**Kick-off: sealed single-port high-speed data connector, male, on its cable**

Vehicle harness makers need the straight male half of a sealed connector for one shielded data pair, to link cameras, radars and control units. They fit it to cut cable on their own lines, 2,000,000 a year. It is a mid-priced part: cost matters, but a failed link costs more.

**Fixed interfaces**
- Cable: 4.0 mm jacket, braid over foil, two 1.2 mm cores with 0.14 mm² stranded conductors.
- Female half, measured from the mating face: opening 12.2 × 10.2 mm and 10.1 mm deep, with three key slots; latch edge at 1.8 mm; insulating oval tube 8.5 × 6.5 mm from 2.7 mm; oval screen tube 5.8 × 3.8 mm from 2.8 mm; two 0.5 mm pins at 2.0 mm pitch, tips at 4.35 mm.

**Targets**
- Envelope without cable: 17 mm wide, 20 mm high, 42 mm long.
- Mass: 8 g at most, with 10 mm of cable.
- Differential impedance: 100 ± 5 ohms all the way through. The screen is closed all round.
- 60 V DC, 1.5 A per conductor.
- −40 to +105 °C. Mated, it stays dry inside after 30 minutes under 1 m of water.
- Cable pull: 80 N over the whole temperature range.
- Cable pulled sideways with 10 N close behind the connector: still sealed.
- Each pin takes a 15 N push towards the cable.
- Pushing the prepared cable end home by hand takes 30 N at most.

**Assembly and repair**
- The two conductors must not be swapped by assembling the connector the wrong way up.
- A cable end that is not fully home must not pass as finished.
- A repair shop must be able to open the connector with simple hand tools and replace the cable.

Processes and suppliers are open.

---

**What the brief really loads**

Three things pull against each other. The cable end must go in with 30 N, then hold 80 N, also at 105 °C. The rear must be watertight, yet open for repair. The pair must stay near 100 ohms while it passes from 0.5 mm pins through two crimps into a cable of closer spacing.

**A finished terminal in a plastic housing**

Moulding the housing straight on to the cable would seal well, but no repair shop could open it. So the cable gets a complete shielded terminal, which is pushed into a housing from the rear.

A zinc housing could be screen and body in one. The body's outer wall between shroud and collar has about 50 mm² of section over 17 mm, or 0.85 cm³. In zinc that stretch alone adds 0.85 × (6.6 − 1.5) = 4.3 g to a 6 g connector, which breaks the 8 g limit. The housing is PBT with 30% glass, and the screen is a thin tube inside it.

**Holding 80 N after a 30 N push**

A spring tang cut from the screen tube would leave a window in the screen and an edge to cut the seal. The lock is therefore a pair of opposed fingers of the housing, each 4 mm wide, about 1.2 mm thick and 10 mm long. Their noses drop 0.55 mm behind the terminal's head.

Lifting one takes 3EIδ/L³ = 3 × 9,000 × 0.61 × 0.55 / 1,000 = 9 N. On its 30° ramp that is 10 to 14 N of push at a friction of 0.3 to 0.5, so the pair needs 20 to 28 N, close to the 30 N limit. Strain is about 1.3%. A 7 mm finger would see twice that. One finger alone would go in with 18 N at most, but at 105 °C it could give way at 45 N, as the check below shows.

Each nose bears on 1.7 mm², so 80 N gives 24 MPa. If both fingers lift through their remaining play, about 0.9 mm² is left under each and the figure is some 44 MPa.

**A second lock that also finds mistakes**

A wedge from the side would need a hole in the housing ahead of the seal. Mine, the lock reinforcement, slides in from the rear: a ring with two prongs, also in PBT-GF30. Each prong fills the room behind one finger and leaves it 0.2 mm of lift, against 0.55 mm of engagement. Two ribs in the housing, on roof and floor, stop the prongs; they are only 0.5 to 0.6 mm high, which leaves the fingers room to lift. If the terminal is stopped part way between the fingers, they stay spread, the prongs butt on them and the cap cannot close. A terminal that has not reached the noses stands about 19 mm out, which anyone sees.

Two cheeks in the housing guide the terminal. A key on one side of its head, 1.6 mm wide and 0.55 mm high, runs into a keyway and stops at home. Upside down, it meets a face in the other cheek 1.6 mm short.

**Closing the rear**

Potting would rule out repair. A flat gasket under the cap would rely on plastic latches for its pressure, and these have 0.2 mm of play. A radial silicone seal does not depend on them. It has three lips inside and three outside. Free, it is 3.1 mm deep; between the 4 mm jacket and the 9 mm bore it has 2.5 mm, a squeeze of 20%. Twice the depth would bring the 14 mm cap to 19 mm, past the 17 mm width.

A cable clamp behind the cap would have to fit into the 5 mm left of the 42 mm length, little more than one cable diameter. Instead the pull is taken inside by the braid, and the seal's neck runs out through the cap's 6 mm opening to steady the cable.

The cap is unfilled PA6, because its latches stretch by an estimated 2.7% as they pass the lugs. Each overlaps its lug by 0.36 mm. The grade is heat-stabilised, because a plain one would turn brittle in long service at 105 °C.

**The screen and its grip on the braid**

The outer contact is 0.25 mm phosphor bronze, a tube with a welded seam and no openings. A brass ferrule closes its rear: a plug 0.02 mm larger per side than the tube's bore, a head for the lock, and a stem that goes between foil and braid. Two dents in the tube sink into drilled pockets in the plug, so the blow forms only the sheet.

A crimp sleeve closes to a 3.5 mm bore over the 3.3 mm stem. That leaves 0.1 mm for a 0.15 mm braid, which is pressed into the stem's knurl. Without the stem, the crimp would crush the pair. I estimate 110 N of grip.

**Keeping the pair near 100 ohms**

Inside the insulator the pin thickens from 0.5 to 0.75 mm. A 0.5 mm shank would add about 276/√2.6 × log(0.75/0.5) = 30 ohms. In PP with 30% glass, I estimate 102 ohms along the shank and 103 at the crimp.

The insulator is two like halves closed round the crimped pins. A one-piece part would need core pins 10 mm long, only 0.8 mm thick over the front 6 mm, and could not trap a collar. Each pin's 1.35 mm collar sits in a closed pocket and bears on 0.8 mm², or 19 MPa at 15 N.

The pin's cup closes on the strands to a bore of 0.38 mm. That is 0.113 mm², 81% of the conductor, so the strands are compacted.

**Making two million**

The four rigid plastic pieces are injection moulded. The housing needs two mould halves, opposed cores and a side slide for its lettering fields; the rear core forms the seal bore, so no parting line crosses it. The insulator and reinforcement are straight pulls. The seal is liquid silicone, parted at its shoulder, away from the lips.

The outer contact is stamped, curled, welded and tinned. The pins are headed from brass wire and plated with gold over nickel. The ferrule is cold-formed, knurled, broached at the key, drilled and tinned. The sleeve is cut from seamless brass tube and tinned. Cable is bought by the reel.

**Order of assembly**

Strip the cable. Slide on the sleeve, then push the ferrule's stem under the braid. Crimp the pins, close the insulator round them, slide on the outer contact and dent it, and crimp the sleeve. Thread cap, seal and reinforcement over the terminal, the seal over a smooth covering tool. Push the terminal into the housing until it clicks, then send home reinforcement, seal and cap. Test continuity, polarity and shorts.

For repair, a flat tool frees the cap, the seal and the reinforcement slide out, and two blades, one under each finger's ramp, free the terminal.

**Check against the brief**

Interfaces: met, at the brief's sizes: opening 12.2 × 10.2 mm and 10.1 mm deep with three key slots, latch edge at 1.8 mm, insulating tube 8.5 × 6.5 mm from 2.7 mm, screen tube 5.8 × 3.8 mm from 2.8 mm, 0.5 mm pins at 2.0 mm pitch with tips at 4.35 mm. The screen tube stands 1.55 mm ahead of the pins, so screens meet first. Envelope: met, at 15.2 mm wide, 17.7 mm high and 37.7 mm long with the seal's neck and latch play, against 17, 20 and 42 mm. Mass: met, 6 g against 8 g.

Impedance: missed. The crimp barrel's full-size part has about 82 ohms, the collar 55, and the spread cores up to 143. They partly offset each other: a 50 ps step should see 99 to 107 ohms, a 100 ps step 100 to 103. The pin's collar must be smaller, the insulator must leave more air round it and the barrel, and the ferrule must reach forward round the spread cores, all together because they offset each other. A field calculation has to set the sizes, and the collar must still take the pin push. The model below has none of these changes and must not be released without them. The closed screen is met.

Voltage: to be tested; the collars stand 0.65 mm apart. Current: to be tested for heating. Temperature: to be tested, with the cap in its heat-stabilised PA6.

Water: to be tested with the female half, which closes the front. Side pull: to be tested; I expect the cable to move 0.3 to 0.4 mm at 10 N.

Cable pull: to be tested, above all at 105 °C. Each finger should hold about 180 N at room temperature but only about 85 N at 105 °C. If it lifts through its play, the hot finger may give way at about 85 × 0.9/1.7 = 45 N, so one alone would miss the 80 N. Two make 2 × 45 = 90 N if they share the pull evenly, which is a thin margin. So this stays open: the reinforcement's prongs must fit more closely and leave the fingers less than the 0.2 mm of lift they now have. With none, the pair would hold 2 × 85 = 170 N. The price of the second finger is a push of up to 28 N and a second blade at repair.

Pin push: to be tested at 105 °C, where the insulator softens; the collar bears 19 MPa, and more once it is made smaller. Insertion: to be tested; I expect 28 N at most. Polarity: met for the terminal in its housing, where it stops 1.6 mm short if upside down; cores crossed inside the terminal are found only by the polarity test. Incomplete seating: met; either the cap stays open or the terminal stands 19 mm out. Repair: to be tested on used latches; the cable is replaced together with its terminal.

Cost: not costed. Broaching and drilling probably cost more than forming the ferrule. The insulator's gate may leave 0.5 mm on its front face, so the female insulator must stay that far off. The brief does not say whether it does: the buyer has to tell us, or the gate must sit in a recess, which the model lacks.

design.py (build123d, millimetres) builds the pieces and their assembly, and ends with product, the parts list, where each made piece names the folder of its shop programs. Its other words: bodies: what moves as one, the first standing still; joins: how the copies of a body hold; flexible: thin and springy; order: each copy with the way it comes from, and how far; stands: false if it is held, hung or bolted down; mounted: what a wall, door or bench holds; set: formed after fitting; part_of: the larger machine; carries: the load of its use; yearly: how many are made in a year; spec: the ratings, loads, sizes and flows of such a product; aside: pushed off its place meanwhile; tolerances: datums, sizes and fits that matter, by piece.

FILE: design.py
"""Sealed single-port high-speed data connector, male, on a stub of shielded-pair cable.

Every piece is built about the connector's axis, x, with x = 0 on the mating face.
"""
from math import cos, pi, radians, sqrt, tan

from build123d import *


DRAFT = 0.5
LEAN = tan(radians(DRAFT))
BREAK_R, BLEND_R, EDGE_R, SOFT_R, CORNER_R = 0.1, 0.15, 0.2, 0.3, 0.5

# Housing: flange and shroud
FLANGE_R, FLANGE_RISE, FLANGE_T = 8.8, 1.4, 0.85
SHROUD_END, SHROUD_Y, SHROUD_Z, SHROUD_CHAMFER = 11.0, 6.35, 5.9, 1.45
COVER_Y, COVER_Z = 7.6, 3.0  # ribs over the side keys
KEEL_Y, KEEL_Z = 2.1, 7.0  # rib over the floor key
SHROUD_FLOOR = 10.1
OPENING_R, OPENING_Y, OPENING_CHAMFER = 5.1, 5.45, 0.9
KEY_Y, KEY_Z0, KEY_Z1 = 6.65, 0.2, 2.05
FLOOR_KEY_Y0, FLOOR_KEY_Y1, FLOOR_KEY_Z = -0.1, 1.1, 6.15

# Housing: latch channel
CHANNEL_Y, CHANNEL_Z, BRIDGE_END = 1.95, 7.85, 1.8
WALL_Y, WALL_Z, WALL_KNEE, WALL_R, WALL_FOOT, SILL_Z = 2.95, 9.55, 5.9, 4.8, 9.9, 6.45
BLISTER_Y, BLISTER_END, BLISTER_Z0, BLISTER_Z1, BLISTER_X0, BLISTER_X1 = 4.0, 6.75, 8.55, 7.85, 2.55, 3.55
WING_Y, WING_FLOOR, WING_ROOF, WING_LEAD, WING_FLARE = 3.05, 6.05, 7.7, 0.55, 0.25
WING_X0, WING_X1, WING_END, WING_STEP = 2.25, 3.25, 5.9, 0.7
RAMP_W, RAMP_Z, RAMP_L = 1.8, 8.2, 1.4

# Housing: oval tube
PITCH = 2.0  # of the pins, and of the centres of every oval
TUBE_FRONT, TUBE_R, TUBE_LEAD, TUBE_CHAMFER = 2.7, 3.25, 0.65, 0.3
POCKET_R, POCKET_Z0, POCKET_Z1 = 2.4, 0.4, 1.4
POCKET_DEPTH = 2.5
LIP_NOTCH_W, LIP_NOTCH_DEPTH, LIP_NOTCH_R = 1.8, 0.9, 0.4

# Housing: body, collar and boss
BODY_Y, BODY_Z, PANEL_Y, PANEL_Z = 3.8, 5.5, 5.55, 3.75
NOTCH_X, NOTCH_L, NOTCH_Z0, NOTCH_Z1 = 21.6, 1.5, 2.55, 3.6
FIELD_DEPTH, MARK_X, MARK_D = 0.2, 13.6, 3.0
FRONT_FIELD, REAR_FIELD = (5.5, 10.1, 2.4), (21.95, 10.6, 2.0)  # middle, length, height
COLLAR_X, COLLAR_END, COLLAR_R, COLLAR_Y, COLLAR_Z, COLLAR_BLEND = 28.2, 29.25, 6.8, 6.2, 6.7, 2.0
BOSS_R, BOSS_Y, BOSS_END, BOSS_LEAD, BOSS_CHAMFER = 6.25, 5.85, 35.4, 1.5, 0.45
GUIDE_X0, GUIDE_X1, GUIDE_Y, GUIDE_W, GUIDE_Z0, GUIDE_Z1 = 30.8, 33.6, 4.1, 0.5, 5.75, 5.35
LUG_X, LUG_CREST, LUG_RAMP, LUG_W, LUG_R = 30.9, 1.0, 1.6, 3.2, 6.75

# Housing: inside
ROOM_X, ROOM_R, SEAT_END, SEAT_MOUTH_R = 11.3, 4.3, 34.2, 5.15
LOCK_X, LOCK_END, LOCK_W, LOCK_R, LOCK_CORNER = 21.3, 24.5, 4.0, 3.15, 0.9  # the flex lock, whose back is an oval about the terminal
NOSE_H, NOSE_LAND, NOSE_RISE = 0.55, 0.5, 1.0
CHEEK_Y, THROAT_R, FUNNEL_END, RIB_W, RIB_Z, LAND_W = 2.55, 2.1, 27.5, 1.0, 3.8, 0.8  # the ribs leave the fingers room to lift
BLOCK_X, KEYWAY_FLARE = 22.0, 3  # the face that stops a terminal which is upside down
PLAY, SLIDE, CLEAR, CATCH_PLAY = 0.05, 0.1, 0.15, 0.2

# Rear cap
CAP_R, CAP_Y, CAP_FRONT, CAP_END, CAP_EDGE = 7.0, 6.65, 29.85, 36.5, 0.25
CAP_PLAY, CAP_LEAD, CAP_FLARE = 0.1, 0.7, 0.25
SKIRT_X, SKIRT_Y, SLOT_END, ARM_Y0, ARM_Y1 = 30.3, 4.65, 34.25, 3.2, 3.5
PAD_R, PAD_Y, PAD_END, WINDOW_W, WINDOW_R = 7.5, 2.75, 32.55, 3.6, 5.85
ARM_CORNER, SKIRT_CORNER, PAD_CORNER = 1.0, 0.9, 0.75
EAR_X0, EAR_X1 = 34.3, 35.2
EAR = [(CAP_Y, 3.35, 1.5), (5.75, 4.85, 2.0), (3.5, 6.05)]  # corners (y, z, radius)
SPIGOT_R, PASS_R, PASS_LEAD = 4.3, 3.0, 0.6  # the opening lets the terminal through

# Outer contact
SHELL_X, SHELL_R, SHELL_T = 2.8, 1.9, 0.25
MOUTH_LEAD, MOUTH_CHAMFER = 0.35, 0.15
DIMPLE_X, DIMPLE_D, DIMPLE_H = 9.6, 0.6, 0.3
SHELL_BORE = SHELL_R - SHELL_T

# Ferrule and crimp sleeve
PLUG_X, HEAD_X, HEAD_END, PLUG_FIT = 18.7, 20.4, LOCK_X - SLIDE, 0.02
PLUG_Y = PITCH / 2 + SHELL_BORE + PLUG_FIT
DENT_X, DENT_R, DENT_DEPTH, STOP_X = 19.6, 0.5, 0.25, HEAD_X - SLIDE
PIT_D, PIT_DEPTH, DRILL_POINT = 1.2, 0.15, 118  # the plug's pockets for the dents
STEM_D, STEM_BORE, STEM_END, POLE_W, POLE_R = 3.3, 2.8, 27.0, 1.6, 3.45
CRIMP_X, CRIMP_END, CRIMP_D, CRIMP_T, GRIP_X, GRIP_D = 23.6, 29.3, 4.9, 0.35, 27.4, 3.8
BRAID_GRIP_D = 3.5  # the hexagon's bore, which flattens the braid into the stem's knurl

# Signal pin and insulator: in filled PP (permittivity 2.6) shank and crimp have 102 and 103 ohms; the collar's 55 offsets the spread cores next to it
PIN_X, PIN_D = 4.35, 0.5
SHANK_D, BARREL_X, BARREL_D, RING_X, RING_D, PIN_END = 0.75, 14.5, 1.0, 16.4, 1.35, 16.9
CUP_X, CUP_D, CUP_MOUTH_D, SQUEEZE_X, SQUEEZE_END = 15.0, 0.65, 0.9, 15.15, 16.25
WIRE_GRIP_D = 0.38  # the crimped cup's bore, which compacts the strands gas-tight
INSULATOR_X, HOLLOW_D, PEG_X, PEG_Y, PEG_D, PEG_H = 8.5, 1.1, 12.0, 1.95, 0.6, 0.5

# Cable
CABLE_D, CABLE_END, CORE_D, CORE_Y, CORE_END, WIRE_D, WIRE_END = 4.0, 45.8, 1.2, 0.59, 47.4, 0.5, 47.8
BRAID_D, BRAID_T, FOIL_D, FOIL_X, CORE_X = 3.0, 0.15, 2.6, 19.7, 17.4

# Lock reinforcement and cable seal
PRONG_X, SLEEVE_X, SLEEVE_END, POINT_Y, POINT_L = 17.0, 27.0, 28.8, 1.3, 2.5
LIPS, LIP_PITCH, SEAL_END, NECK_END, NECK_FIT = 3, 1.5, 34.0, 37.5, 0.05
LIP_IN, ROOT_IN, ROOT_OUT, LIP_OUT = 1.7, 2.4, 3.85, 4.8  # radii of the free seal

AXIS_Z = FLANGE_R - FLANGE_RISE
FAR = 12  # past every piece


def across(x):
    """The sketch plane square to the axis at x: its own x is y, its own y is z."""
    return Plane.YZ.offset(x)


def outline(*corners):
    """A face through corners (u, v) or (u, v, radius)."""
    face = Face(Wire.make_polygon([c[:2] for c in corners]))
    for u, v, radius in (c for c in corners if len(c) == 3):
        face = face.fillet_2d(radius, [face.vertices().sort_by_distance((u, v, 0))[0]])
    return face if face.normal_at().Z > 0 else -face


def both_sides(corners):
    return [*corners, *((-u, *rest) for u, *rest in reversed(corners))]


def above_and_below(corners):
    return [*((u, -v, *rest) for u, v, *rest in reversed(corners) if v), *corners]


def flats(y):
    """The band between two flats at +-y, drafted from the parting at z = 0."""
    return outline(*both_sides(above_and_below([(y, 0), (y - FAR * LEAN, FAR)])))


def oval(radius, mode=Mode.ADD):
    return SlotCenterToCenter(PITCH, 2 * radius, mode=mode)


def turned(*corners):
    """A solid of revolution about x, from corners (x, r)."""
    return Solid.revolve(outline(*corners), 360, Axis.X)


def edges_in(part, x=(-1, 99), y=(0, FAR), z=(0, FAR)):
    """The edges that lie within these ranges of x, and of the distances y and z from the axis."""
    def inside(point):
        return all(low - 1e-3 < v < high + 1e-3 for v, (low, high) in zip((point.X, abs(point.Y), abs(point.Z)), (x, y, z)))

    return part.edges().filter_by(lambda edge: all(inside(edge @ t) for t in (0, 0.5, 1)))


def end_edges(part, x):
    return edges_in(part, x=(x, x))


def room_r(x):
    return ROOM_R + (x - ROOM_X) * LEAN


def pole_key(play=0):
    """The section of the ferrule's polarity key, on the +y side; with play, that of a way for it."""
    with BuildSketch() as key:
        Circle(POLE_R + play)
        Rectangle(FAR, POLE_W + 2 * play, align=(Align.MIN, Align.CENTER), mode=Mode.INTERSECT)
        fillet(key.vertices().filter_by(lambda corner: corner.X > PLAY and abs(corner.Y) > PLAY), EDGE_R + play)
    return key.sketch


def keyway(stop_x):
    """A flared way for the key, which ends in a square face; a small lead takes the outer contact's rim past that face."""
    with BuildPart() as way:
        for x, radius in ((stop_x - SOFT_R, SHELL_R), (stop_x, SHELL_R + SLIDE)):
            with BuildSketch(across(x)):
                oval(radius)
                add(pole_key(SLIDE), mode=Mode.INTERSECT)
        loft(ruled=True)
        with BuildSketch(across(stop_x)):
            add(pole_key(SLIDE))
        extrude(amount=FUNNEL_END - stop_x, taper=-KEYWAY_FLARE)
    return way.part


def terminal_bore():
    """The oval way for the terminal, from the tube's mouth to the lock's holding face."""
    length = LOCK_X - TUBE_FRONT
    with BuildPart() as bore:
        with BuildSketch(across(TUBE_FRONT)):
            oval(SHELL_R + PLAY + length * LEAN)
        extrude(amount=length, taper=DRAFT)
        with BuildSketch(across(TUBE_FRONT)):  # the bore opens with its draft, so four straight lands centre the terminal
            Rectangle(FAR, LAND_W)
            Rectangle(LAND_W, FAR)
            oval(SHELL_R + PLAY, Mode.SUBTRACT)
        extrude(amount=length, mode=Mode.SUBTRACT)
    return bore.part


def flex_lock():
    """The finger over the terminal, whose nose drops behind the ferrule's head; a like one lies below."""
    root = ROOM_X - SOFT_R
    taper = (LOCK_X - root) * LEAN
    with BuildPart() as lock:
        with BuildSketch(across(root)) as section:
            oval(LOCK_R + taper)
            Rectangle(LOCK_W + 2 * taper, FAR, align=(Align.CENTER, Align.MIN), mode=Mode.INTERSECT)
            fillet(section.vertices().group_by(Axis.Y)[1], LOCK_CORNER)
        extrude(amount=LOCK_END - root, taper=DRAFT)
        with BuildSketch(across(root)):  # its foot, blended into the wall
            Rectangle(LOCK_W + 2 * CORNER_R, ROOM_R, align=(Align.CENTER, Align.MIN))
        extrude(amount=SOFT_R)
        fillet(edges_in(lock, (ROOM_X, ROOM_X), (0, LOCK_W / 2 + taper), (0, LOCK_R + taper)).filter_by(lambda edge: edge.center().Z > PLAY), SOFT_R)
        for x, rise in ((LOCK_X, -NOSE_H), (LOCK_X + NOSE_LAND, -NOSE_H), (LOCK_END, NOSE_RISE)):
            with BuildSketch(across(x)), Locations((0, rise)):
                oval(SHELL_R)
        loft(ruled=True, mode=Mode.SUBTRACT)
        Cylinder(STEM_D / 2 + PLAY, 4 * LOCK_END, rotation=(0, 90, 0), mode=Mode.SUBTRACT)
    return lock.part


def terminal_guides():
    """Two cheeks from floor to roof, whose funnel centres the terminal before it reaches the lock's tips, and two low ribs that stop the reinforcement."""
    root = ROOM_X - SOFT_R
    with BuildPart() as guides:
        with BuildSketch(across(root)), GridLocations(2 * CHEEK_Y + FAR, 0, 2, 1):
            Rectangle(FAR, FAR)
        extrude(amount=FUNNEL_END - root, taper=DRAFT)
        for x, radius in ((LOCK_X, SHELL_R + PLAY), (LOCK_END, THROAT_R), (FUNNEL_END, room_r(FUNNEL_END))):
            with BuildSketch(across(x)):
                oval(radius)
        loft(ruled=True, mode=Mode.SUBTRACT)

        # One cheek stops the ferrule's key at home; the other stops it short if the terminal is upside down
        add([keyway(STOP_X), keyway(BLOCK_X).rotate(Axis.X, 180)], mode=Mode.SUBTRACT)
        with BuildPart():
            with BuildSketch(across(root)):
                Rectangle(RIB_W + 2 * (STOP_X - root) * LEAN, 2 * FAR)
            extrude(amount=STOP_X - root, taper=DRAFT)
            Box(4 * STOP_X, FAR, 2 * RIB_Z, mode=Mode.SUBTRACT)
    return guides.part


def shroud_opening():
    """The room for the female half: opening, three key slots and the latch channel."""
    corner_y, corner_z = OPENING_Y - OPENING_CHAMFER, OPENING_R - OPENING_CHAMFER
    side_key = outline((0, KEY_Z0), (KEY_Y, KEY_Z0, EDGE_R), (KEY_Y, KEY_Z1, EDGE_R), (0, KEY_Z1))
    floor_key = outline((FLOOR_KEY_Y0, 0), (FLOOR_KEY_Y0, -FLOOR_KEY_Z, EDGE_R), (FLOOR_KEY_Y1, -FLOOR_KEY_Z, EDGE_R), (FLOOR_KEY_Y1, 0))
    upper = outline(*both_sides([(OPENING_Y, 0), (OPENING_Y, corner_z), (corner_y, OPENING_R), (CHANNEL_Y, OPENING_R, EDGE_R), (CHANNEL_Y, CHANNEL_Z)]))
    with BuildPart() as opening:
        with BuildSketch(across(0)):
            oval(OPENING_R)
        extrude(amount=SHROUD_FLOOR, taper=DRAFT)
        for section in (upper, side_key, side_key.rotate(Axis.Z, 180), floor_key):
            extrude(across(0) * section, SHROUD_FLOOR, taper=DRAFT)
        key_lips = edges_in(opening, y=(OPENING_R, OPENING_R + PITCH / 2), z=(KEY_Z0, KEY_Z1)) + edges_in(opening, y=(0, FLOOR_KEY_Y1), z=(corner_z, OPENING_R))
        fillet(key_lips - end_edges(opening, 0) - end_edges(opening, SHROUD_FLOOR), BLEND_R)
    return opening.part


def marking_fields():
    """The two recesses for lettering and the round mark, with the room in front of them."""
    with BuildPart() as fields:
        for face_y, (x, length, height) in ((COVER_Y, FRONT_FIELD), (PANEL_Y, REAR_FIELD)):
            with BuildSketch(Plane.XZ.offset(face_y - FIELD_DEPTH)), Locations((x, 0)):
                Rectangle(length, height)
        with BuildSketch(Plane.XZ.offset(PANEL_Y - FIELD_DEPTH)), Locations((MARK_X, 0)):
            Circle(MARK_D / 2)
        extrude(amount=MARK_D)
    return fields.part

def make_housing():
    with BuildPart() as housing:
        # Flange
        with BuildSketch(across(0)):
            with Locations((0, FLANGE_RISE)):
                Circle(FLANGE_R)
            add(flats(COVER_Y), mode=Mode.INTERSECT)
        extrude(amount=FLANGE_T)
        fillet(end_edges(housing, 0), EDGE_R)

        # Shroud, with a rib over each key slot
        side = above_and_below([(COVER_Y, 0), (COVER_Y - COVER_Z * LEAN, COVER_Z, CORNER_R), (SHROUD_Y, COVER_Z, CORNER_R),
                                (SHROUD_Y, SHROUD_Z - SHROUD_CHAMFER, CORNER_R), (SHROUD_Y - SHROUD_CHAMFER, SHROUD_Z, CORNER_R)])
        with BuildSketch(across(FLANGE_T)):
            add(outline(*both_sides([(KEEL_Y, -KEEL_Z, CORNER_R), (KEEL_Y, -SHROUD_Z, CORNER_R), *side])))
        extrude(amount=SHROUD_END - FLANGE_T)

        # Latch walls, and the blisters over their pockets
        with BuildPart() as walls:
            with BuildSketch(Plane.XZ):
                add(outline((FLANGE_T, SHROUD_Z), (SHROUD_END, SHROUD_Z), (SHROUD_END, SILL_Z), (WALL_FOOT, SILL_Z),
                            (WALL_KNEE, WALL_Z, WALL_R), (FLANGE_T, WALL_Z)))
            extrude(amount=WALL_Y, both=True)
            fillet(edges_in(walls, y=(WALL_Y, WALL_Y), z=(SILL_Z, WALL_Z)), EDGE_R)
        with BuildPart() as blisters:
            with BuildSketch(Plane.XZ):
                add(outline((FLANGE_T, SHROUD_Z), (BLISTER_END, SHROUD_Z), (BLISTER_END, BLISTER_Z1, CORNER_R),
                            (BLISTER_X1, BLISTER_Z1, CORNER_R), (BLISTER_X0, BLISTER_Z0, CORNER_R), (FLANGE_T, BLISTER_Z0)))
            extrude(amount=BLISTER_Y, both=True)
            fillet(edges_in(blisters, y=(BLISTER_Y, BLISTER_Y), z=(BLISTER_Z0, BLISTER_Z0)), SOFT_R)
        fillet(edges_in(housing, y=(WALL_Y, BLISTER_Y), z=(SHROUD_Z, SHROUD_Z)) + edges_in(housing, y=(WALL_Y, WALL_Y), z=(BLISTER_Z0, BLISTER_Z0))
               - edges_in(housing, x=(FLANGE_T, FLANGE_T)) - edges_in(housing, x=(SHROUD_END, SHROUD_END)), EDGE_R)
        fillet(end_edges(housing, SHROUD_END), BREAK_R)

        # Body with its side panels
        with BuildSketch(across(SHROUD_END)):
            add(outline(*both_sides(above_and_below([(PANEL_Y, 0), (PANEL_Y - PANEL_Z * LEAN, PANEL_Z, CORNER_R),
                                                     (BODY_Y, PANEL_Z, EDGE_R), (BODY_Y, BODY_Z, CORNER_R)]))))
        extrude(amount=COLLAR_X - SHROUD_END)

        # Collar
        with BuildPart() as collar:
            with BuildSketch(across(COLLAR_X)) as section:
                Circle(COLLAR_R)
                Rectangle(2 * COLLAR_Y, 2 * COLLAR_Z, mode=Mode.INTERSECT)
                fillet(section.vertices(), COLLAR_BLEND)
            extrude(amount=COLLAR_END - COLLAR_X)
            fillet(end_edges(collar, COLLAR_X), EDGE_R)
        fillet(edges_in(housing, (COLLAR_X, COLLAR_X), (0, PANEL_Y), (0, BODY_Z)), BLEND_R)

        # Four notches in the panels, and the marking fields
        with BuildSketch(across(NOTCH_X)):
            add(outline((BODY_Y, NOTCH_Z1), (PANEL_Y, NOTCH_Z0), (PANEL_Y, BODY_Z), (BODY_Y, BODY_Z)))
            mirror(about=Plane.YZ)
            mirror(about=Plane.XZ)
        extrude(amount=NOTCH_L, mode=Mode.SUBTRACT)
        fillet(edges_in(housing, (NOTCH_X, NOTCH_X + NOTCH_L), (BODY_Y, PANEL_Y), (NOTCH_Z0, PANEL_Z + EDGE_R)), BREAK_R)
        add(marking_fields(), mode=Mode.SUBTRACT)

        # Boss for the cap, with four guide lugs and two latch lugs
        with BuildPart() as boss:
            add(turned((COLLAR_END, 0), (COLLAR_END, BOSS_R), (BOSS_END - BOSS_LEAD, BOSS_R), (BOSS_END, BOSS_R - BOSS_CHAMFER), (BOSS_END, 0)))
            Box(4 * BOSS_END, 2 * BOSS_Y, 2 * FAR, mode=Mode.INTERSECT)
            with BuildPart() as guides:
                with BuildSketch(Plane.XZ.offset(GUIDE_Y)):
                    add(outline(*above_and_below([(GUIDE_X0, GUIDE_Z0, EDGE_R), (GUIDE_X1, GUIDE_Z1)])))
                extrude(amount=-GUIDE_W)
                fillet(guides.edges().filter_by(Plane.XZ) - end_edges(guides, GUIDE_X1), BLEND_R)
                mirror(about=Plane.XZ)
            fillet(boss.edges(Select.NEW), BLEND_R)
        with BuildPart():
            add(turned((LUG_X, 0), (LUG_X, LUG_R), (LUG_X + LUG_CREST, LUG_R), (LUG_X + LUG_CREST + LUG_RAMP, BOSS_R), (LUG_X + LUG_CREST + LUG_RAMP, 0)))
            Box(4 * BOSS_END, LUG_W, 2 * FAR, mode=Mode.INTERSECT)

        # Shroud opening; the latch channel is open above, behind the bridge
        add(shroud_opening(), mode=Mode.SUBTRACT)
        with BuildSketch(Plane.XY.offset(SILL_Z)):
            add(outline(*above_and_below([(BRIDGE_END, CHANNEL_Y - BRIDGE_END * LEAN), (SHROUD_FLOOR, CHANNEL_Y - SHROUD_FLOOR * LEAN)])))
        extrude(amount=FAR, mode=Mode.SUBTRACT)
        with BuildSketch(Plane.XZ):
            add(outline((0, SILL_Z), (RAMP_L, SILL_Z), (RAMP_L, CHANNEL_Z - RAMP_L * LEAN), (0, RAMP_Z)))
        extrude(amount=RAMP_W / 2, both=True, mode=Mode.SUBTRACT)

        # Stepped pockets beside the channel, with a flared mouth
        wing_z, wing_h, low_roof = (WING_FLOOR + WING_ROOF) / 2, WING_ROOF - WING_FLOOR, WING_ROOF - WING_STEP
        with BuildPart(mode=Mode.SUBTRACT):
            with BuildSketch(across(0)), Locations((0, wing_z)):
                Rectangle(2 * WING_Y, wing_h)
            extrude(amount=WING_END, taper=DRAFT)
            with BuildSketch(Plane.XZ):
                add(outline((WING_X0, WING_ROOF), (WING_X1, low_roof), (WING_END, low_roof - WING_END * LEAN), (WING_END, WING_ROOF)))
            extrude(amount=WING_Y, both=True, mode=Mode.SUBTRACT)
        for x, flare in ((0, WING_FLARE), (WING_LEAD, -PLAY)):
            with BuildSketch(across(x)), Locations((0, wing_z - flare / 4)):
                Rectangle(2 * (WING_Y + flare), wing_h + 2 * flare)
        loft(mode=Mode.SUBTRACT)
        mouth = housing.faces().sort_by(Axis.X)[0].inner_wires()[0]
        fillet([edge for edge in mouth.edges() if edge.center().Z < OPENING_R + BREAK_R], BREAK_R)

        # Oval tube: chamfered for the female half's seal, four pockets in its mouth, a notch in its lip
        with BuildPart() as tube:
            with BuildSketch(across(SHROUD_FLOOR)):
                oval(TUBE_R + (SHROUD_FLOOR - TUBE_FRONT) * LEAN)
            extrude(amount=TUBE_FRONT - SHROUD_FLOOR, taper=DRAFT)
            chamfer(end_edges(tube, TUBE_FRONT), TUBE_CHAMFER, TUBE_LEAD, reference=tube.faces().sort_by(Axis.X)[0])
            with BuildSketch(across(TUBE_FRONT)):
                oval(POCKET_R)
                Rectangle(FAR, 2 * POCKET_Z1, mode=Mode.INTERSECT)
                Rectangle(FAR, 2 * POCKET_Z0, mode=Mode.SUBTRACT)
            extrude(amount=POCKET_DEPTH, mode=Mode.SUBTRACT)
            with BuildSketch(Plane.XY), Locations((TUBE_FRONT, 0)):
                RectangleRounded(2 * LIP_NOTCH_DEPTH, LIP_NOTCH_W, LIP_NOTCH_R)
            extrude(amount=-FAR, mode=Mode.SUBTRACT)

        # Room for terminal, reinforcement and seal, with a lead-in wider than the seal; two opposed fingers stand in it
        with BuildPart(mode=Mode.SUBTRACT):
            add(turned((ROOM_X, 0), (ROOM_X, ROOM_R), (SEAT_END, room_r(SEAT_END)), (BOSS_END, SEAT_MOUTH_R), (BOSS_END, 0)))
            add([flex_lock(), flex_lock().rotate(Axis.X, 180), terminal_guides()], mode=Mode.SUBTRACT)
        add(terminal_bore(), mode=Mode.SUBTRACT)
    return housing.part


def cap_room():
    """The cap's inside: round with two flats, drafted, with a lead-in."""
    bore_r, depth = BOSS_R + CAP_PLAY, BOSS_END - CAP_FRONT
    with BuildPart() as room:
        add(turned((CAP_FRONT, 0), (CAP_FRONT, bore_r + CAP_FLARE), (CAP_FRONT + CAP_LEAD, bore_r + (depth - CAP_LEAD) * LEAN),
                   (BOSS_END, bore_r), (BOSS_END, 0)))
        with BuildSketch(Plane.XY):
            add(outline(*above_and_below([(CAP_FRONT, BOSS_Y + CAP_PLAY + depth * LEAN), (BOSS_END, BOSS_Y + CAP_PLAY)])))
        extrude(amount=FAR, both=True, mode=Mode.INTERSECT)
    return room.part


def cap_windows():
    """The room for the latch lugs, open to the rear; it runs on under each pad up to the catch."""
    catch_x, roof = LUG_X - CATCH_PLAY, LUG_R + CAP_PLAY
    with BuildPart() as windows:
        add(turned((catch_x, WINDOW_R), (catch_x, roof), (PAD_END, roof), (PAD_END, FAR), (CAP_END, FAR), (CAP_END, WINDOW_R)))
        Box(4 * CAP_END, WINDOW_W, 2 * FAR, mode=Mode.INTERSECT)
    return windows.part


def make_rear_cap():
    with BuildPart() as cap:
        # Four slots and two windows part the latch frames from the side walls
        with BuildSketch(Plane.XY):
            add(outline(*above_and_below([(CAP_FRONT, ARM_Y0, ARM_CORNER), (SLOT_END, ARM_Y1, CORNER_R), (SLOT_END, SKIRT_Y, SOFT_R),
                                          (SKIRT_X, SKIRT_Y, SKIRT_CORNER), (SKIRT_X, FAR), (CAP_END, FAR),
                                          (CAP_END, WINDOW_W / 2, PAD_CORNER), (LUG_X + LUG_CREST, WINDOW_W / 2)])))
        extrude(amount=FAR, both=True)
        Cylinder(CAP_R, 4 * CAP_END, rotation=(0, 90, 0), mode=Mode.INTERSECT)
        fillet(cap.edges() - cap.edges().filter_by(Axis.Z) - edges_in(cap, y=(CAP_R, CAP_R)), CAP_EDGE)
        add(turned((BOSS_END, 0), (BOSS_END, WINDOW_R), (CAP_END, WINDOW_R, EDGE_R), (CAP_END, 0)))

        # Ears, and the two flats
        with BuildPart() as ears:
            with BuildSketch(across(EAR_X0)):
                add(outline(*both_sides(above_and_below(EAR))))
            extrude(amount=EAR_X1 - EAR_X0)
            fillet(end_edges(ears, EAR_X0), EDGE_R)
        Box(4 * CAP_END, 2 * CAP_Y, 2 * FAR, mode=Mode.INTERSECT)

        # Pads that bridge the latch frames, blended into them
        with BuildPart() as pads:
            with BuildSketch(Plane.XY):
                add(outline(*above_and_below([(CAP_FRONT, PAD_Y, PAD_CORNER), (PAD_END, PAD_Y, SOFT_R)])))
            extrude(amount=FAR, both=True)
            Cylinder(PAD_R, 4 * CAP_END, rotation=(0, 90, 0), mode=Mode.INTERSECT)
            fillet(edges_in(pads, z=(BOSS_R, FAR)), EDGE_R)
        with BuildPart() as feet:
            add(pads.part)
            Cylinder(CAP_R, 4 * CAP_END, rotation=(0, 90, 0))
            fillet(feet.edges(Select.NEW), BLEND_R)
            with Locations((CAP_FRONT + ARM_CORNER, 0, 0)):
                Box(PAD_END - CAP_FRONT, 2 * (PAD_Y + EDGE_R), 2 * FAR, align=(Align.MIN, Align.CENTER, Align.CENTER), mode=Mode.INTERSECT)
            Box(4 * CAP_END, WINDOW_W + 2 * CAP_EDGE, 2 * FAR, mode=Mode.SUBTRACT)

        add(cap_room(), mode=Mode.SUBTRACT)
        add(cap_windows(), mode=Mode.SUBTRACT)

        # A spigot pushes the seal home; the opening closes round the seal's neck
        add(turned((SEAL_END, 0), (SEAL_END, SPIGOT_R, SOFT_R), (BOSS_END, SPIGOT_R), (BOSS_END, 0)))
        add(turned((SEAL_END, 0), (SEAL_END, PASS_R + PASS_LEAD / 2), (SEAL_END + PASS_LEAD, PASS_R), (CAP_END - EDGE_R, PASS_R),
                   (CAP_END, PASS_R + EDGE_R), (CAP_END, 0)), mode=Mode.SUBTRACT)
        with BuildSketch(across(SEAL_END)), PolarLocations(0, 2):  # two notches pass the ferrule's key, either way up
            add(pole_key(SLIDE))
        extrude(amount=CAP_END - SEAL_END, mode=Mode.SUBTRACT)
    return cap.part


def make_lock_reinforcement():  # a ring with two like prongs, so that it fits either way up
    length = SLEEVE_X - PRONG_X
    with BuildPart() as sleeve:
        add(turned((PRONG_X, 0), (PRONG_X, room_r(PRONG_X) - SLIDE), (SLEEVE_END, room_r(SLEEVE_END) - SLIDE), (SLEEVE_END, 0)))

        # Each prong fills the room behind one finger of the lock
        with BuildSketch(across(PRONG_X)):
            oval(LOCK_R + SLIDE + (LOCK_X - PRONG_X) * LEAN)
        extrude(amount=length, taper=DRAFT, mode=Mode.SUBTRACT)
        for x, flare in ((PRONG_X, SOFT_R), (PRONG_X + 2 * SOFT_R, 0)):
            with BuildSketch(across(x)):
                oval(LOCK_R + SLIDE + flare)
        loft(ruled=True, mode=Mode.SUBTRACT)

        # The points turn it in between the cheeks while it can still be held; the forks stop on the housing's two ribs
        flank, fork = CHEEK_Y + (PRONG_X - ROOM_X) * LEAN - SLIDE, RIB_W / 2 + CLEAR
        with BuildSketch(Plane.XY):
            add(outline(*above_and_below([(STOP_X, fork), (PRONG_X, fork + SLIDE), (PRONG_X, POINT_Y), (PRONG_X + POINT_L, flank + POINT_L * LEAN),
                                          (SLEEVE_X, flank + length * LEAN), (SLEEVE_X, FAR), (SLEEVE_END, FAR)])))
        extrude(amount=FAR, both=True, mode=Mode.INTERSECT)
        Cylinder(PASS_R, 4 * SLEEVE_END, rotation=(0, 90, 0), mode=Mode.SUBTRACT)
        with BuildSketch(across(SLEEVE_X)), PolarLocations(0, 2):  # two notches pass the ferrule's key
            add(pole_key(SLIDE))
        extrude(amount=SLEEVE_END - SLEEVE_X, mode=Mode.SUBTRACT)
    return sleeve.part


def make_cable_seal():  # drawn free: bore and jacket squeeze its lips by 20%
    def lips(tip, root):
        points = [(SEAL_END + (k / 2 - LIPS) * LIP_PITCH, tip if k % 2 else root) for k in range(2 * LIPS + 1)]
        return Spline(points, tangents=[(1, 0)] * len(points))

    # The neck fills the cap's opening round the cable: it centres the cable and keeps bends off the lips
    bore_r, neck_r = CABLE_D / 2 - NECK_FIT, PASS_R + NECK_FIT
    with BuildPart() as seal:
        with BuildSketch(Plane.XY):
            with BuildLine():
                outer, inner = lips(LIP_OUT, ROOT_OUT), lips(LIP_IN, ROOT_IN)
                Polyline(outer @ 0, (SLEEVE_END, ROOT_OUT), (SLEEVE_END, ROOT_IN), inner @ 0)
                Polyline(outer @ 1, (SEAL_END, neck_r + PASS_LEAD / 2), (SEAL_END + PASS_LEAD, neck_r), (CAP_END, neck_r),
                         (NECK_END, neck_r - SOFT_R), (NECK_END, bore_r), (SEAL_END + PASS_LEAD, bore_r), inner @ 1)
            make_face()
        revolve(axis=Axis.X)
    return seal.part


def dent_places():
    """The centres of the two dents that the crimp sinks in the outer contact, over the pockets of the ferrule's plug."""
    return Locations([(DENT_X, side * (PITCH / 2 + SHELL_R + DENT_R - DENT_DEPTH), 0) for side in (-1, 1)])


def make_outer_contact(crimped=True):  # a closed tube: its butt seam, on top, is laser-welded in the die
    with BuildPart() as shell:
        with BuildSketch(across(SHELL_X)):
            oval(SHELL_R)
            oval(SHELL_BORE, Mode.SUBTRACT)
        extrude(amount=HEAD_X - SHELL_X)

        # A dimple in the floor is the insulator's front stop
        for z, mode in ((-SHELL_BORE, Mode.ADD), (-SHELL_R, Mode.SUBTRACT)):
            with Locations((DIMPLE_X, 0, z)):
                Cone(DIMPLE_D / 2 + DIMPLE_H, DIMPLE_D / 2, DIMPLE_H, align=(Align.CENTER, Align.CENTER, Align.MIN), mode=mode)

        # Coined lead-in, and the dents
        if crimped:
            for x, radius in ((SHELL_X, SHELL_BORE + MOUTH_CHAMFER), (SHELL_X + MOUTH_LEAD, SHELL_BORE)):
                with BuildSketch(across(x)):
                    oval(radius)
            loft(ruled=True, mode=Mode.SUBTRACT)
            with dent_places():
                Sphere(DENT_R + SHELL_T)
                Sphere(DENT_R, mode=Mode.SUBTRACT)
            with BuildSketch(across(SHELL_X)):
                oval(SHELL_R)
            extrude(amount=HEAD_X - SHELL_X, mode=Mode.INTERSECT)
    return shell.part


def head_outline():
    """The ferrule's head: flush with the outer contact, but for a low key at one side, away from the lock, that sets the polarity."""
    with BuildSketch() as head:
        oval(SHELL_R)
        add(pole_key())
        fillet(head.vertices().filter_by_position(Axis.X, PITCH, PITCH / 2 + SHELL_R), EDGE_R)
    return head.sketch


def make_ferrule():  # its plug closes the outer contact, its head takes the lock, its knurled stem lies between foil and braid
    with BuildPart() as ferrule:
        with BuildSketch(across(PLUG_X)):
            oval(SHELL_BORE + PLUG_FIT)
        extrude(amount=HEAD_X - PLUG_X)
        chamfer(end_edges(ferrule, PLUG_X), BREAK_R)

        # Two drilled pockets take the outer contact's dents, so that only its sheet is formed
        with Locations([Plane((DENT_X, side * PLUG_Y, 0), z_dir=(0, -side, 0)) for side in (-1, 1)]):
            Cylinder(PIT_D / 2, 2 * PIT_DEPTH, mode=Mode.SUBTRACT)
            with Locations((0, 0, PIT_DEPTH)):
                Cone(PIT_D / 2, 0, PIT_D / 2 / tan(radians(DRILL_POINT / 2)), align=(Align.CENTER, Align.CENTER, Align.MIN), mode=Mode.SUBTRACT)
        with BuildSketch(across(HEAD_X)):
            add(head_outline())
        extrude(amount=HEAD_END - HEAD_X)
        add(turned((HEAD_END, 0), (HEAD_END, STEM_D / 2), (STEM_END - SOFT_R, STEM_D / 2), (STEM_END, STEM_D / 2 - BREAK_R), (STEM_END, 0)))
        Cylinder(STEM_BORE / 2, 4 * STEM_END, rotation=(0, 90, 0), mode=Mode.SUBTRACT)
    return ferrule.part


def make_crimp_sleeve():  # a seamless tube, drawn as crimped: a hexagon on the braid, round on the jacket
    metal, braid_r, grip_r = pi * (CRIMP_D - CRIMP_T) * CRIMP_T, BRAID_GRIP_D / 2, GRIP_D / 2
    with BuildPart() as sleeve:
        with BuildSketch(across(CRIMP_X)):
            RegularPolygon(sqrt((metal + pi * braid_r ** 2) / (3 * cos(radians(30)))), 6)
        extrude(amount=STEM_END - CRIMP_X)
        with BuildSketch(across(STEM_END)):
            Circle(sqrt(metal / pi + grip_r ** 2))
        extrude(amount=CRIMP_END - STEM_END)
        add(turned((CRIMP_X, 0), (CRIMP_X, braid_r), (STEM_END, braid_r), (GRIP_X, grip_r), (CRIMP_END, grip_r), (CRIMP_END, 0)), mode=Mode.SUBTRACT)
    return sleeve.part


def pin_profile(crimped=True):
    """Corners (x, r) of the pin: contact with its round tip, then shank, barrel, collar and the cup with its funnel."""
    barrel_r, cup_r = BARREL_D / 2, CUP_D / 2
    squeezed_r = sqrt(BARREL_D ** 2 - CUP_D ** 2 + WIRE_GRIP_D ** 2) / 2
    waist = [(CUP_X, barrel_r), (SQUEEZE_X, squeezed_r), (SQUEEZE_END, squeezed_r)] if crimped else []
    grip = [(SQUEEZE_END, WIRE_GRIP_D / 2), (SQUEEZE_X, WIRE_GRIP_D / 2)] if crimped else []
    return [(PIN_X, 0), (PIN_X, PIN_D / 2, PIN_D / 2 - 0.01), (INSULATOR_X - SOFT_R, PIN_D / 2), (INSULATOR_X, SHANK_D / 2),
            (BARREL_X - EDGE_R, SHANK_D / 2), (BARREL_X, barrel_r), *waist, (RING_X, barrel_r), (RING_X, RING_D / 2), (PIN_END, RING_D / 2),
            (PIN_END, CUP_MOUTH_D / 2), (PIN_END - SOFT_R, cup_r), *([(RING_X, cup_r)] if crimped else []), *grip, (CUP_X, cup_r), (CUP_X, 0)]

def make_signal_pin(crimped=True):
    with BuildPart() as pin:
        with BuildSketch(Plane.XY):
            add(outline(*pin_profile(crimped)))
        revolve(axis=Axis.X)
    return pin.part


def strand(start, end, diameter):
    """A length of core or conductor, which spreads from the cable's lay to the pins' pitch."""
    with BuildPart() as part:
        with BuildLine():
            FilletPolyline((start, PITCH / 2), (CORE_X + SOFT_R, PITCH / 2), (FOIL_X - SOFT_R, CORE_Y), (end, CORE_Y), radius=2 * CORE_D)
        with BuildSketch(across(start)), Locations((PITCH / 2, 0)):
            Circle(diameter / 2)
        sweep()
    return part.part


def make_insulator():  # one of two like halves that close on the crimped pins
    shank_r, ring_r = (SHANK_D + PLAY) / 2, (RING_D + PLAY) / 2
    with BuildPart() as half:
        with BuildSketch(across(INSULATOR_X)):
            oval(SHELL_BORE)
        extrude(amount=PLUG_X - INSULATOR_X)
        chamfer(end_edges(half, INSULATOR_X), EDGE_R)

        # Each pin and core has its own bed; the collar's pocket holds the pin both ways
        with BuildPart(mode=Mode.SUBTRACT):
            add(turned((INSULATOR_X, 0), (INSULATOR_X, shank_r), (BARREL_X - SOFT_R, shank_r), (BARREL_X - SOFT_R, HOLLOW_D / 2),
                       (RING_X - PLAY, HOLLOW_D / 2), (RING_X - PLAY, ring_r), (PIN_END + PLAY, ring_r), (PIN_END + PLAY, CUP_D / 2),
                       (CORE_X, CUP_D / 2), (CORE_X, 0)).translate((0, PITCH / 2, 0)))
            add(strand(CORE_X - PLAY, CRIMP_X, CORE_D + PLAY))
            split(bisect_by=across(PLUG_X), keep=Keep.BOTTOM)
            mirror(about=Plane.XZ)
        split(bisect_by=Plane.XY, keep=Keep.BOTTOM)

        # A peg and its hole, and the groove in which the outer contact's dimple runs
        with Locations((PEG_X, PEG_Y, 0)):
            Cylinder(PEG_D / 2, 2 * PEG_H)
        with Locations((PEG_X, -PEG_Y, 0)):
            Cylinder((PEG_D + PLAY) / 2, 2 * (PEG_H + SLIDE), mode=Mode.SUBTRACT)
        with BuildSketch(Plane.XY.offset(-SHELL_BORE)):
            SlotCenterPoint((INSULATOR_X, 0), (DIMPLE_X, 0), DIMPLE_D + 2 * (DIMPLE_H + PLAY))
        extrude(amount=DIMPLE_H + PLAY, taper=45, mode=Mode.SUBTRACT)
    return half.part


def make_cable_jacket():  # the cable runs on into the harness; a stub of it is drawn
    with BuildPart() as jacket:
        with BuildSketch(Plane.XY):  # necked by the crimp
            add(outline((GRIP_X, BRAID_D / 2), (GRIP_X, GRIP_D / 2), (CRIMP_END, GRIP_D / 2), (CRIMP_END + EDGE_R, CABLE_D / 2),
                        (CABLE_END, CABLE_D / 2), (CABLE_END, BRAID_D / 2)))
        revolve(axis=Axis.X)
    return jacket.part


def make_cable_braid():  # flared over the ferrule's stem and flattened there by the crimp; its foil runs on through the ferrule
    outer, inner, stem_r = BRAID_D / 2, BRAID_D / 2 - BRAID_T, STEM_D / 2
    with BuildPart() as braid:
        with BuildSketch(Plane.XY):
            add(outline((CABLE_END, FOIL_D / 2), (FOIL_X, FOIL_D / 2), (FOIL_X, inner), (STEM_END, inner), (STEM_END, stem_r), (CRIMP_X, stem_r),
                        (CRIMP_X, BRAID_GRIP_D / 2), (STEM_END + BRAID_T, BRAID_GRIP_D / 2), (GRIP_X, outer), (CABLE_END, outer)))
        revolve(axis=Axis.X)
    return braid.part


def make_cable_conductor():  # necked by the pin's crimp
    with BuildPart() as conductor:
        add(strand(CUP_X + BREAK_R, WIRE_END, WIRE_D))
        add(make_signal_pin().translate((0, PITCH / 2, 0)), mode=Mode.SUBTRACT)
    return conductor.part


def make_cable_cores():  # the twist of the pair is left out
    with BuildPart() as cores:
        add(strand(CORE_X, CORE_END, CORE_D))
        add(make_cable_conductor(), mode=Mode.SUBTRACT)
        mirror(about=Plane.XZ)
    return cores.part


if __name__ == "__main__":
    on_axis = Location((0, 0, AXIS_Z))
    pair = [on_axis * Rotation(angle, 0, 0) for angle in (0, 180)]
    half, pin, conductor = make_insulator(), make_signal_pin(), make_cable_conductor()
    assembly = Compound(children=[
        on_axis * make_housing(),  # Housing-1
        on_axis * make_rear_cap(),  # Rear cap-1
        on_axis * make_lock_reinforcement(),  # Lock reinforcement-1
        on_axis * make_cable_seal(),  # Cable seal-1
        on_axis * make_outer_contact(),  # Outer contact-1
        *[place * half for place in pair],  # Insulator
        *[place * Location((0, PITCH / 2, 0)) * pin for place in pair],  # Signal pin
        on_axis * make_ferrule(),  # Ferrule-1
        on_axis * make_crimp_sleeve(),  # Crimp sleeve-1
        on_axis * make_cable_jacket(),  # Cable jacket-1
        on_axis * make_cable_braid(),  # Cable braid-1
        on_axis * make_cable_cores(),  # Cable cores-1
        *[place * conductor for place in pair],  # Cable conductor
    ])

CABLE = "shielded twisted pair cable 2 x 0.14 mm2, 100 ohm, 4 mm, 105 C"
FRONT, REAR = [-1, 0, 0], [1, 0, 0]

product = {
    "name": "Sealed single-port high-speed data connector, male, on its cable",
    "yearly": 2000000,
    "pieces": {
        "Housing": {"folder": "housing", "material": "PBT-GF30", "finish": "#505050 plastic"},
        "Rear cap": {"folder": "rear_cap", "material": "PA6", "finish": "#d0d0d0 plastic"},  # a heat-stabilised grade
        "Lock reinforcement": {"folder": "lock_reinforcement", "material": "PBT-GF30", "finish": "#d8d2c0 plastic"},
        "Cable seal": {"folder": "cable_seal", "material": "silicone", "finish": "#b5533c rubber"},
        "Outer contact": {"folder": "outer_contact", "material": "phosphor bronze", "finish": "tin", "set": True},
        "Insulator": {"folder": "insulator", "material": "PP-GF30", "finish": "#e8e4d8 plastic"},
        "Signal pin": {"folder": "signal_pin", "material": "brass C260", "finish": "gold", "set": True},
        "Ferrule": {"folder": "ferrule", "material": "brass C260", "finish": "tin"},
        "Crimp sleeve": {"folder": "crimp_sleeve", "material": "brass C260", "finish": "tin", "set": True},
        "Cable jacket": {"bought": CABLE, "material": "TPE", "finish": "#383838 plastic"},
        "Cable braid": {"bought": CABLE, "material": "copper", "finish": "tin", "flexible": True},
        "Cable cores": {"bought": CABLE, "material": "PP", "finish": "white plastic", "flexible": True},
        "Cable conductor": {"bought": CABLE, "material": "copper", "finish": "copper"},
    },
    "bodies": {"connector": ["Housing-1"]},
    "joins": [
        ["Signal pin-1", "Cable conductor-1", "crimp"],  # one die closes both barrels, from above and below
        ["Signal pin-2", "Cable conductor-2", "crimp"],
        ["Crimp sleeve-1", "Cable braid-1", "crimp"],
        ["Ferrule-1", "Cable braid-1", "crimp"],  # the sleeve squeezes the braid on its stem
        ["Crimp sleeve-1", "Cable jacket-1", "crimp"],
        ["Outer contact-1", "Ferrule-1", "crimp"],  # tight on the plug all round, and locked by two dents in its pockets
        ["Ferrule-1", "Housing-1", "snap"],  # the lock's two noses ride over the outer contact and drop behind the head
        ["Rear cap-1", "Housing-1", "snap"],
    ],
    "order": [
        {"put": ["Cable jacket-1", "Cable braid-1", "Cable cores-1", "Cable conductor-1", "Cable conductor-2"]},
        {"put": ["Crimp sleeve-1"], "from": FRONT, "travel": 16},
        {"put": ["Ferrule-1"], "from": FRONT, "travel": 14},  # both go on before the cores are spread
        {"put": ["Signal pin-1", "Signal pin-2"], "from": FRONT, "travel": 4},
        {"put": ["Insulator-1"], "from": [0, 0, -1], "travel": 5},
        {"put": ["Insulator-2"], "from": [0, 0, 1], "travel": 5},
        {"put": ["Outer contact-1"], "from": FRONT, "travel": 18},
        {"put": ["Rear cap-1"], "from": FRONT, "travel": 35},
        {"put": ["Cable seal-1"], "from": FRONT, "travel": 36},  # over a smooth covering tool on the terminal
        {"put": ["Lock reinforcement-1"], "from": FRONT, "travel": 28},
        # The three wait on the cable until the terminal has clicked in; then they are pushed home and the cap latches
        {"put": ["Housing-1"], "from": FRONT, "travel": 34, "aside": {name: [20, 0, 0] for name in ("Lock reinforcement-1", "Cable seal-1", "Rear cap-1")}},
    ],
    "tolerances": {"Crimp sleeve": {"features": [{"at": [(CRIMP_X + STEM_END) / 2, 0, BRAID_GRIP_D / 2], "size": [-0.05, 0.05]}]}},  # set by the crimp height
    "stands": False,
    "part_of": "vehicle wiring harness",
    "mounted": ["Housing-1"],  # held by the female half that it is plugged into
    "carries": [{"on": ["Cable braid-1"], "newtons": 80, "way": REAR}],  # pull on the cable
    "spec": {"size": [WIRE_END, 2 * COVER_Y, FLANGE_RISE + FLANGE_R + PAD_R], "grams": 6, "volts": 60, "ip": 67},  # IP67 only when mated
}
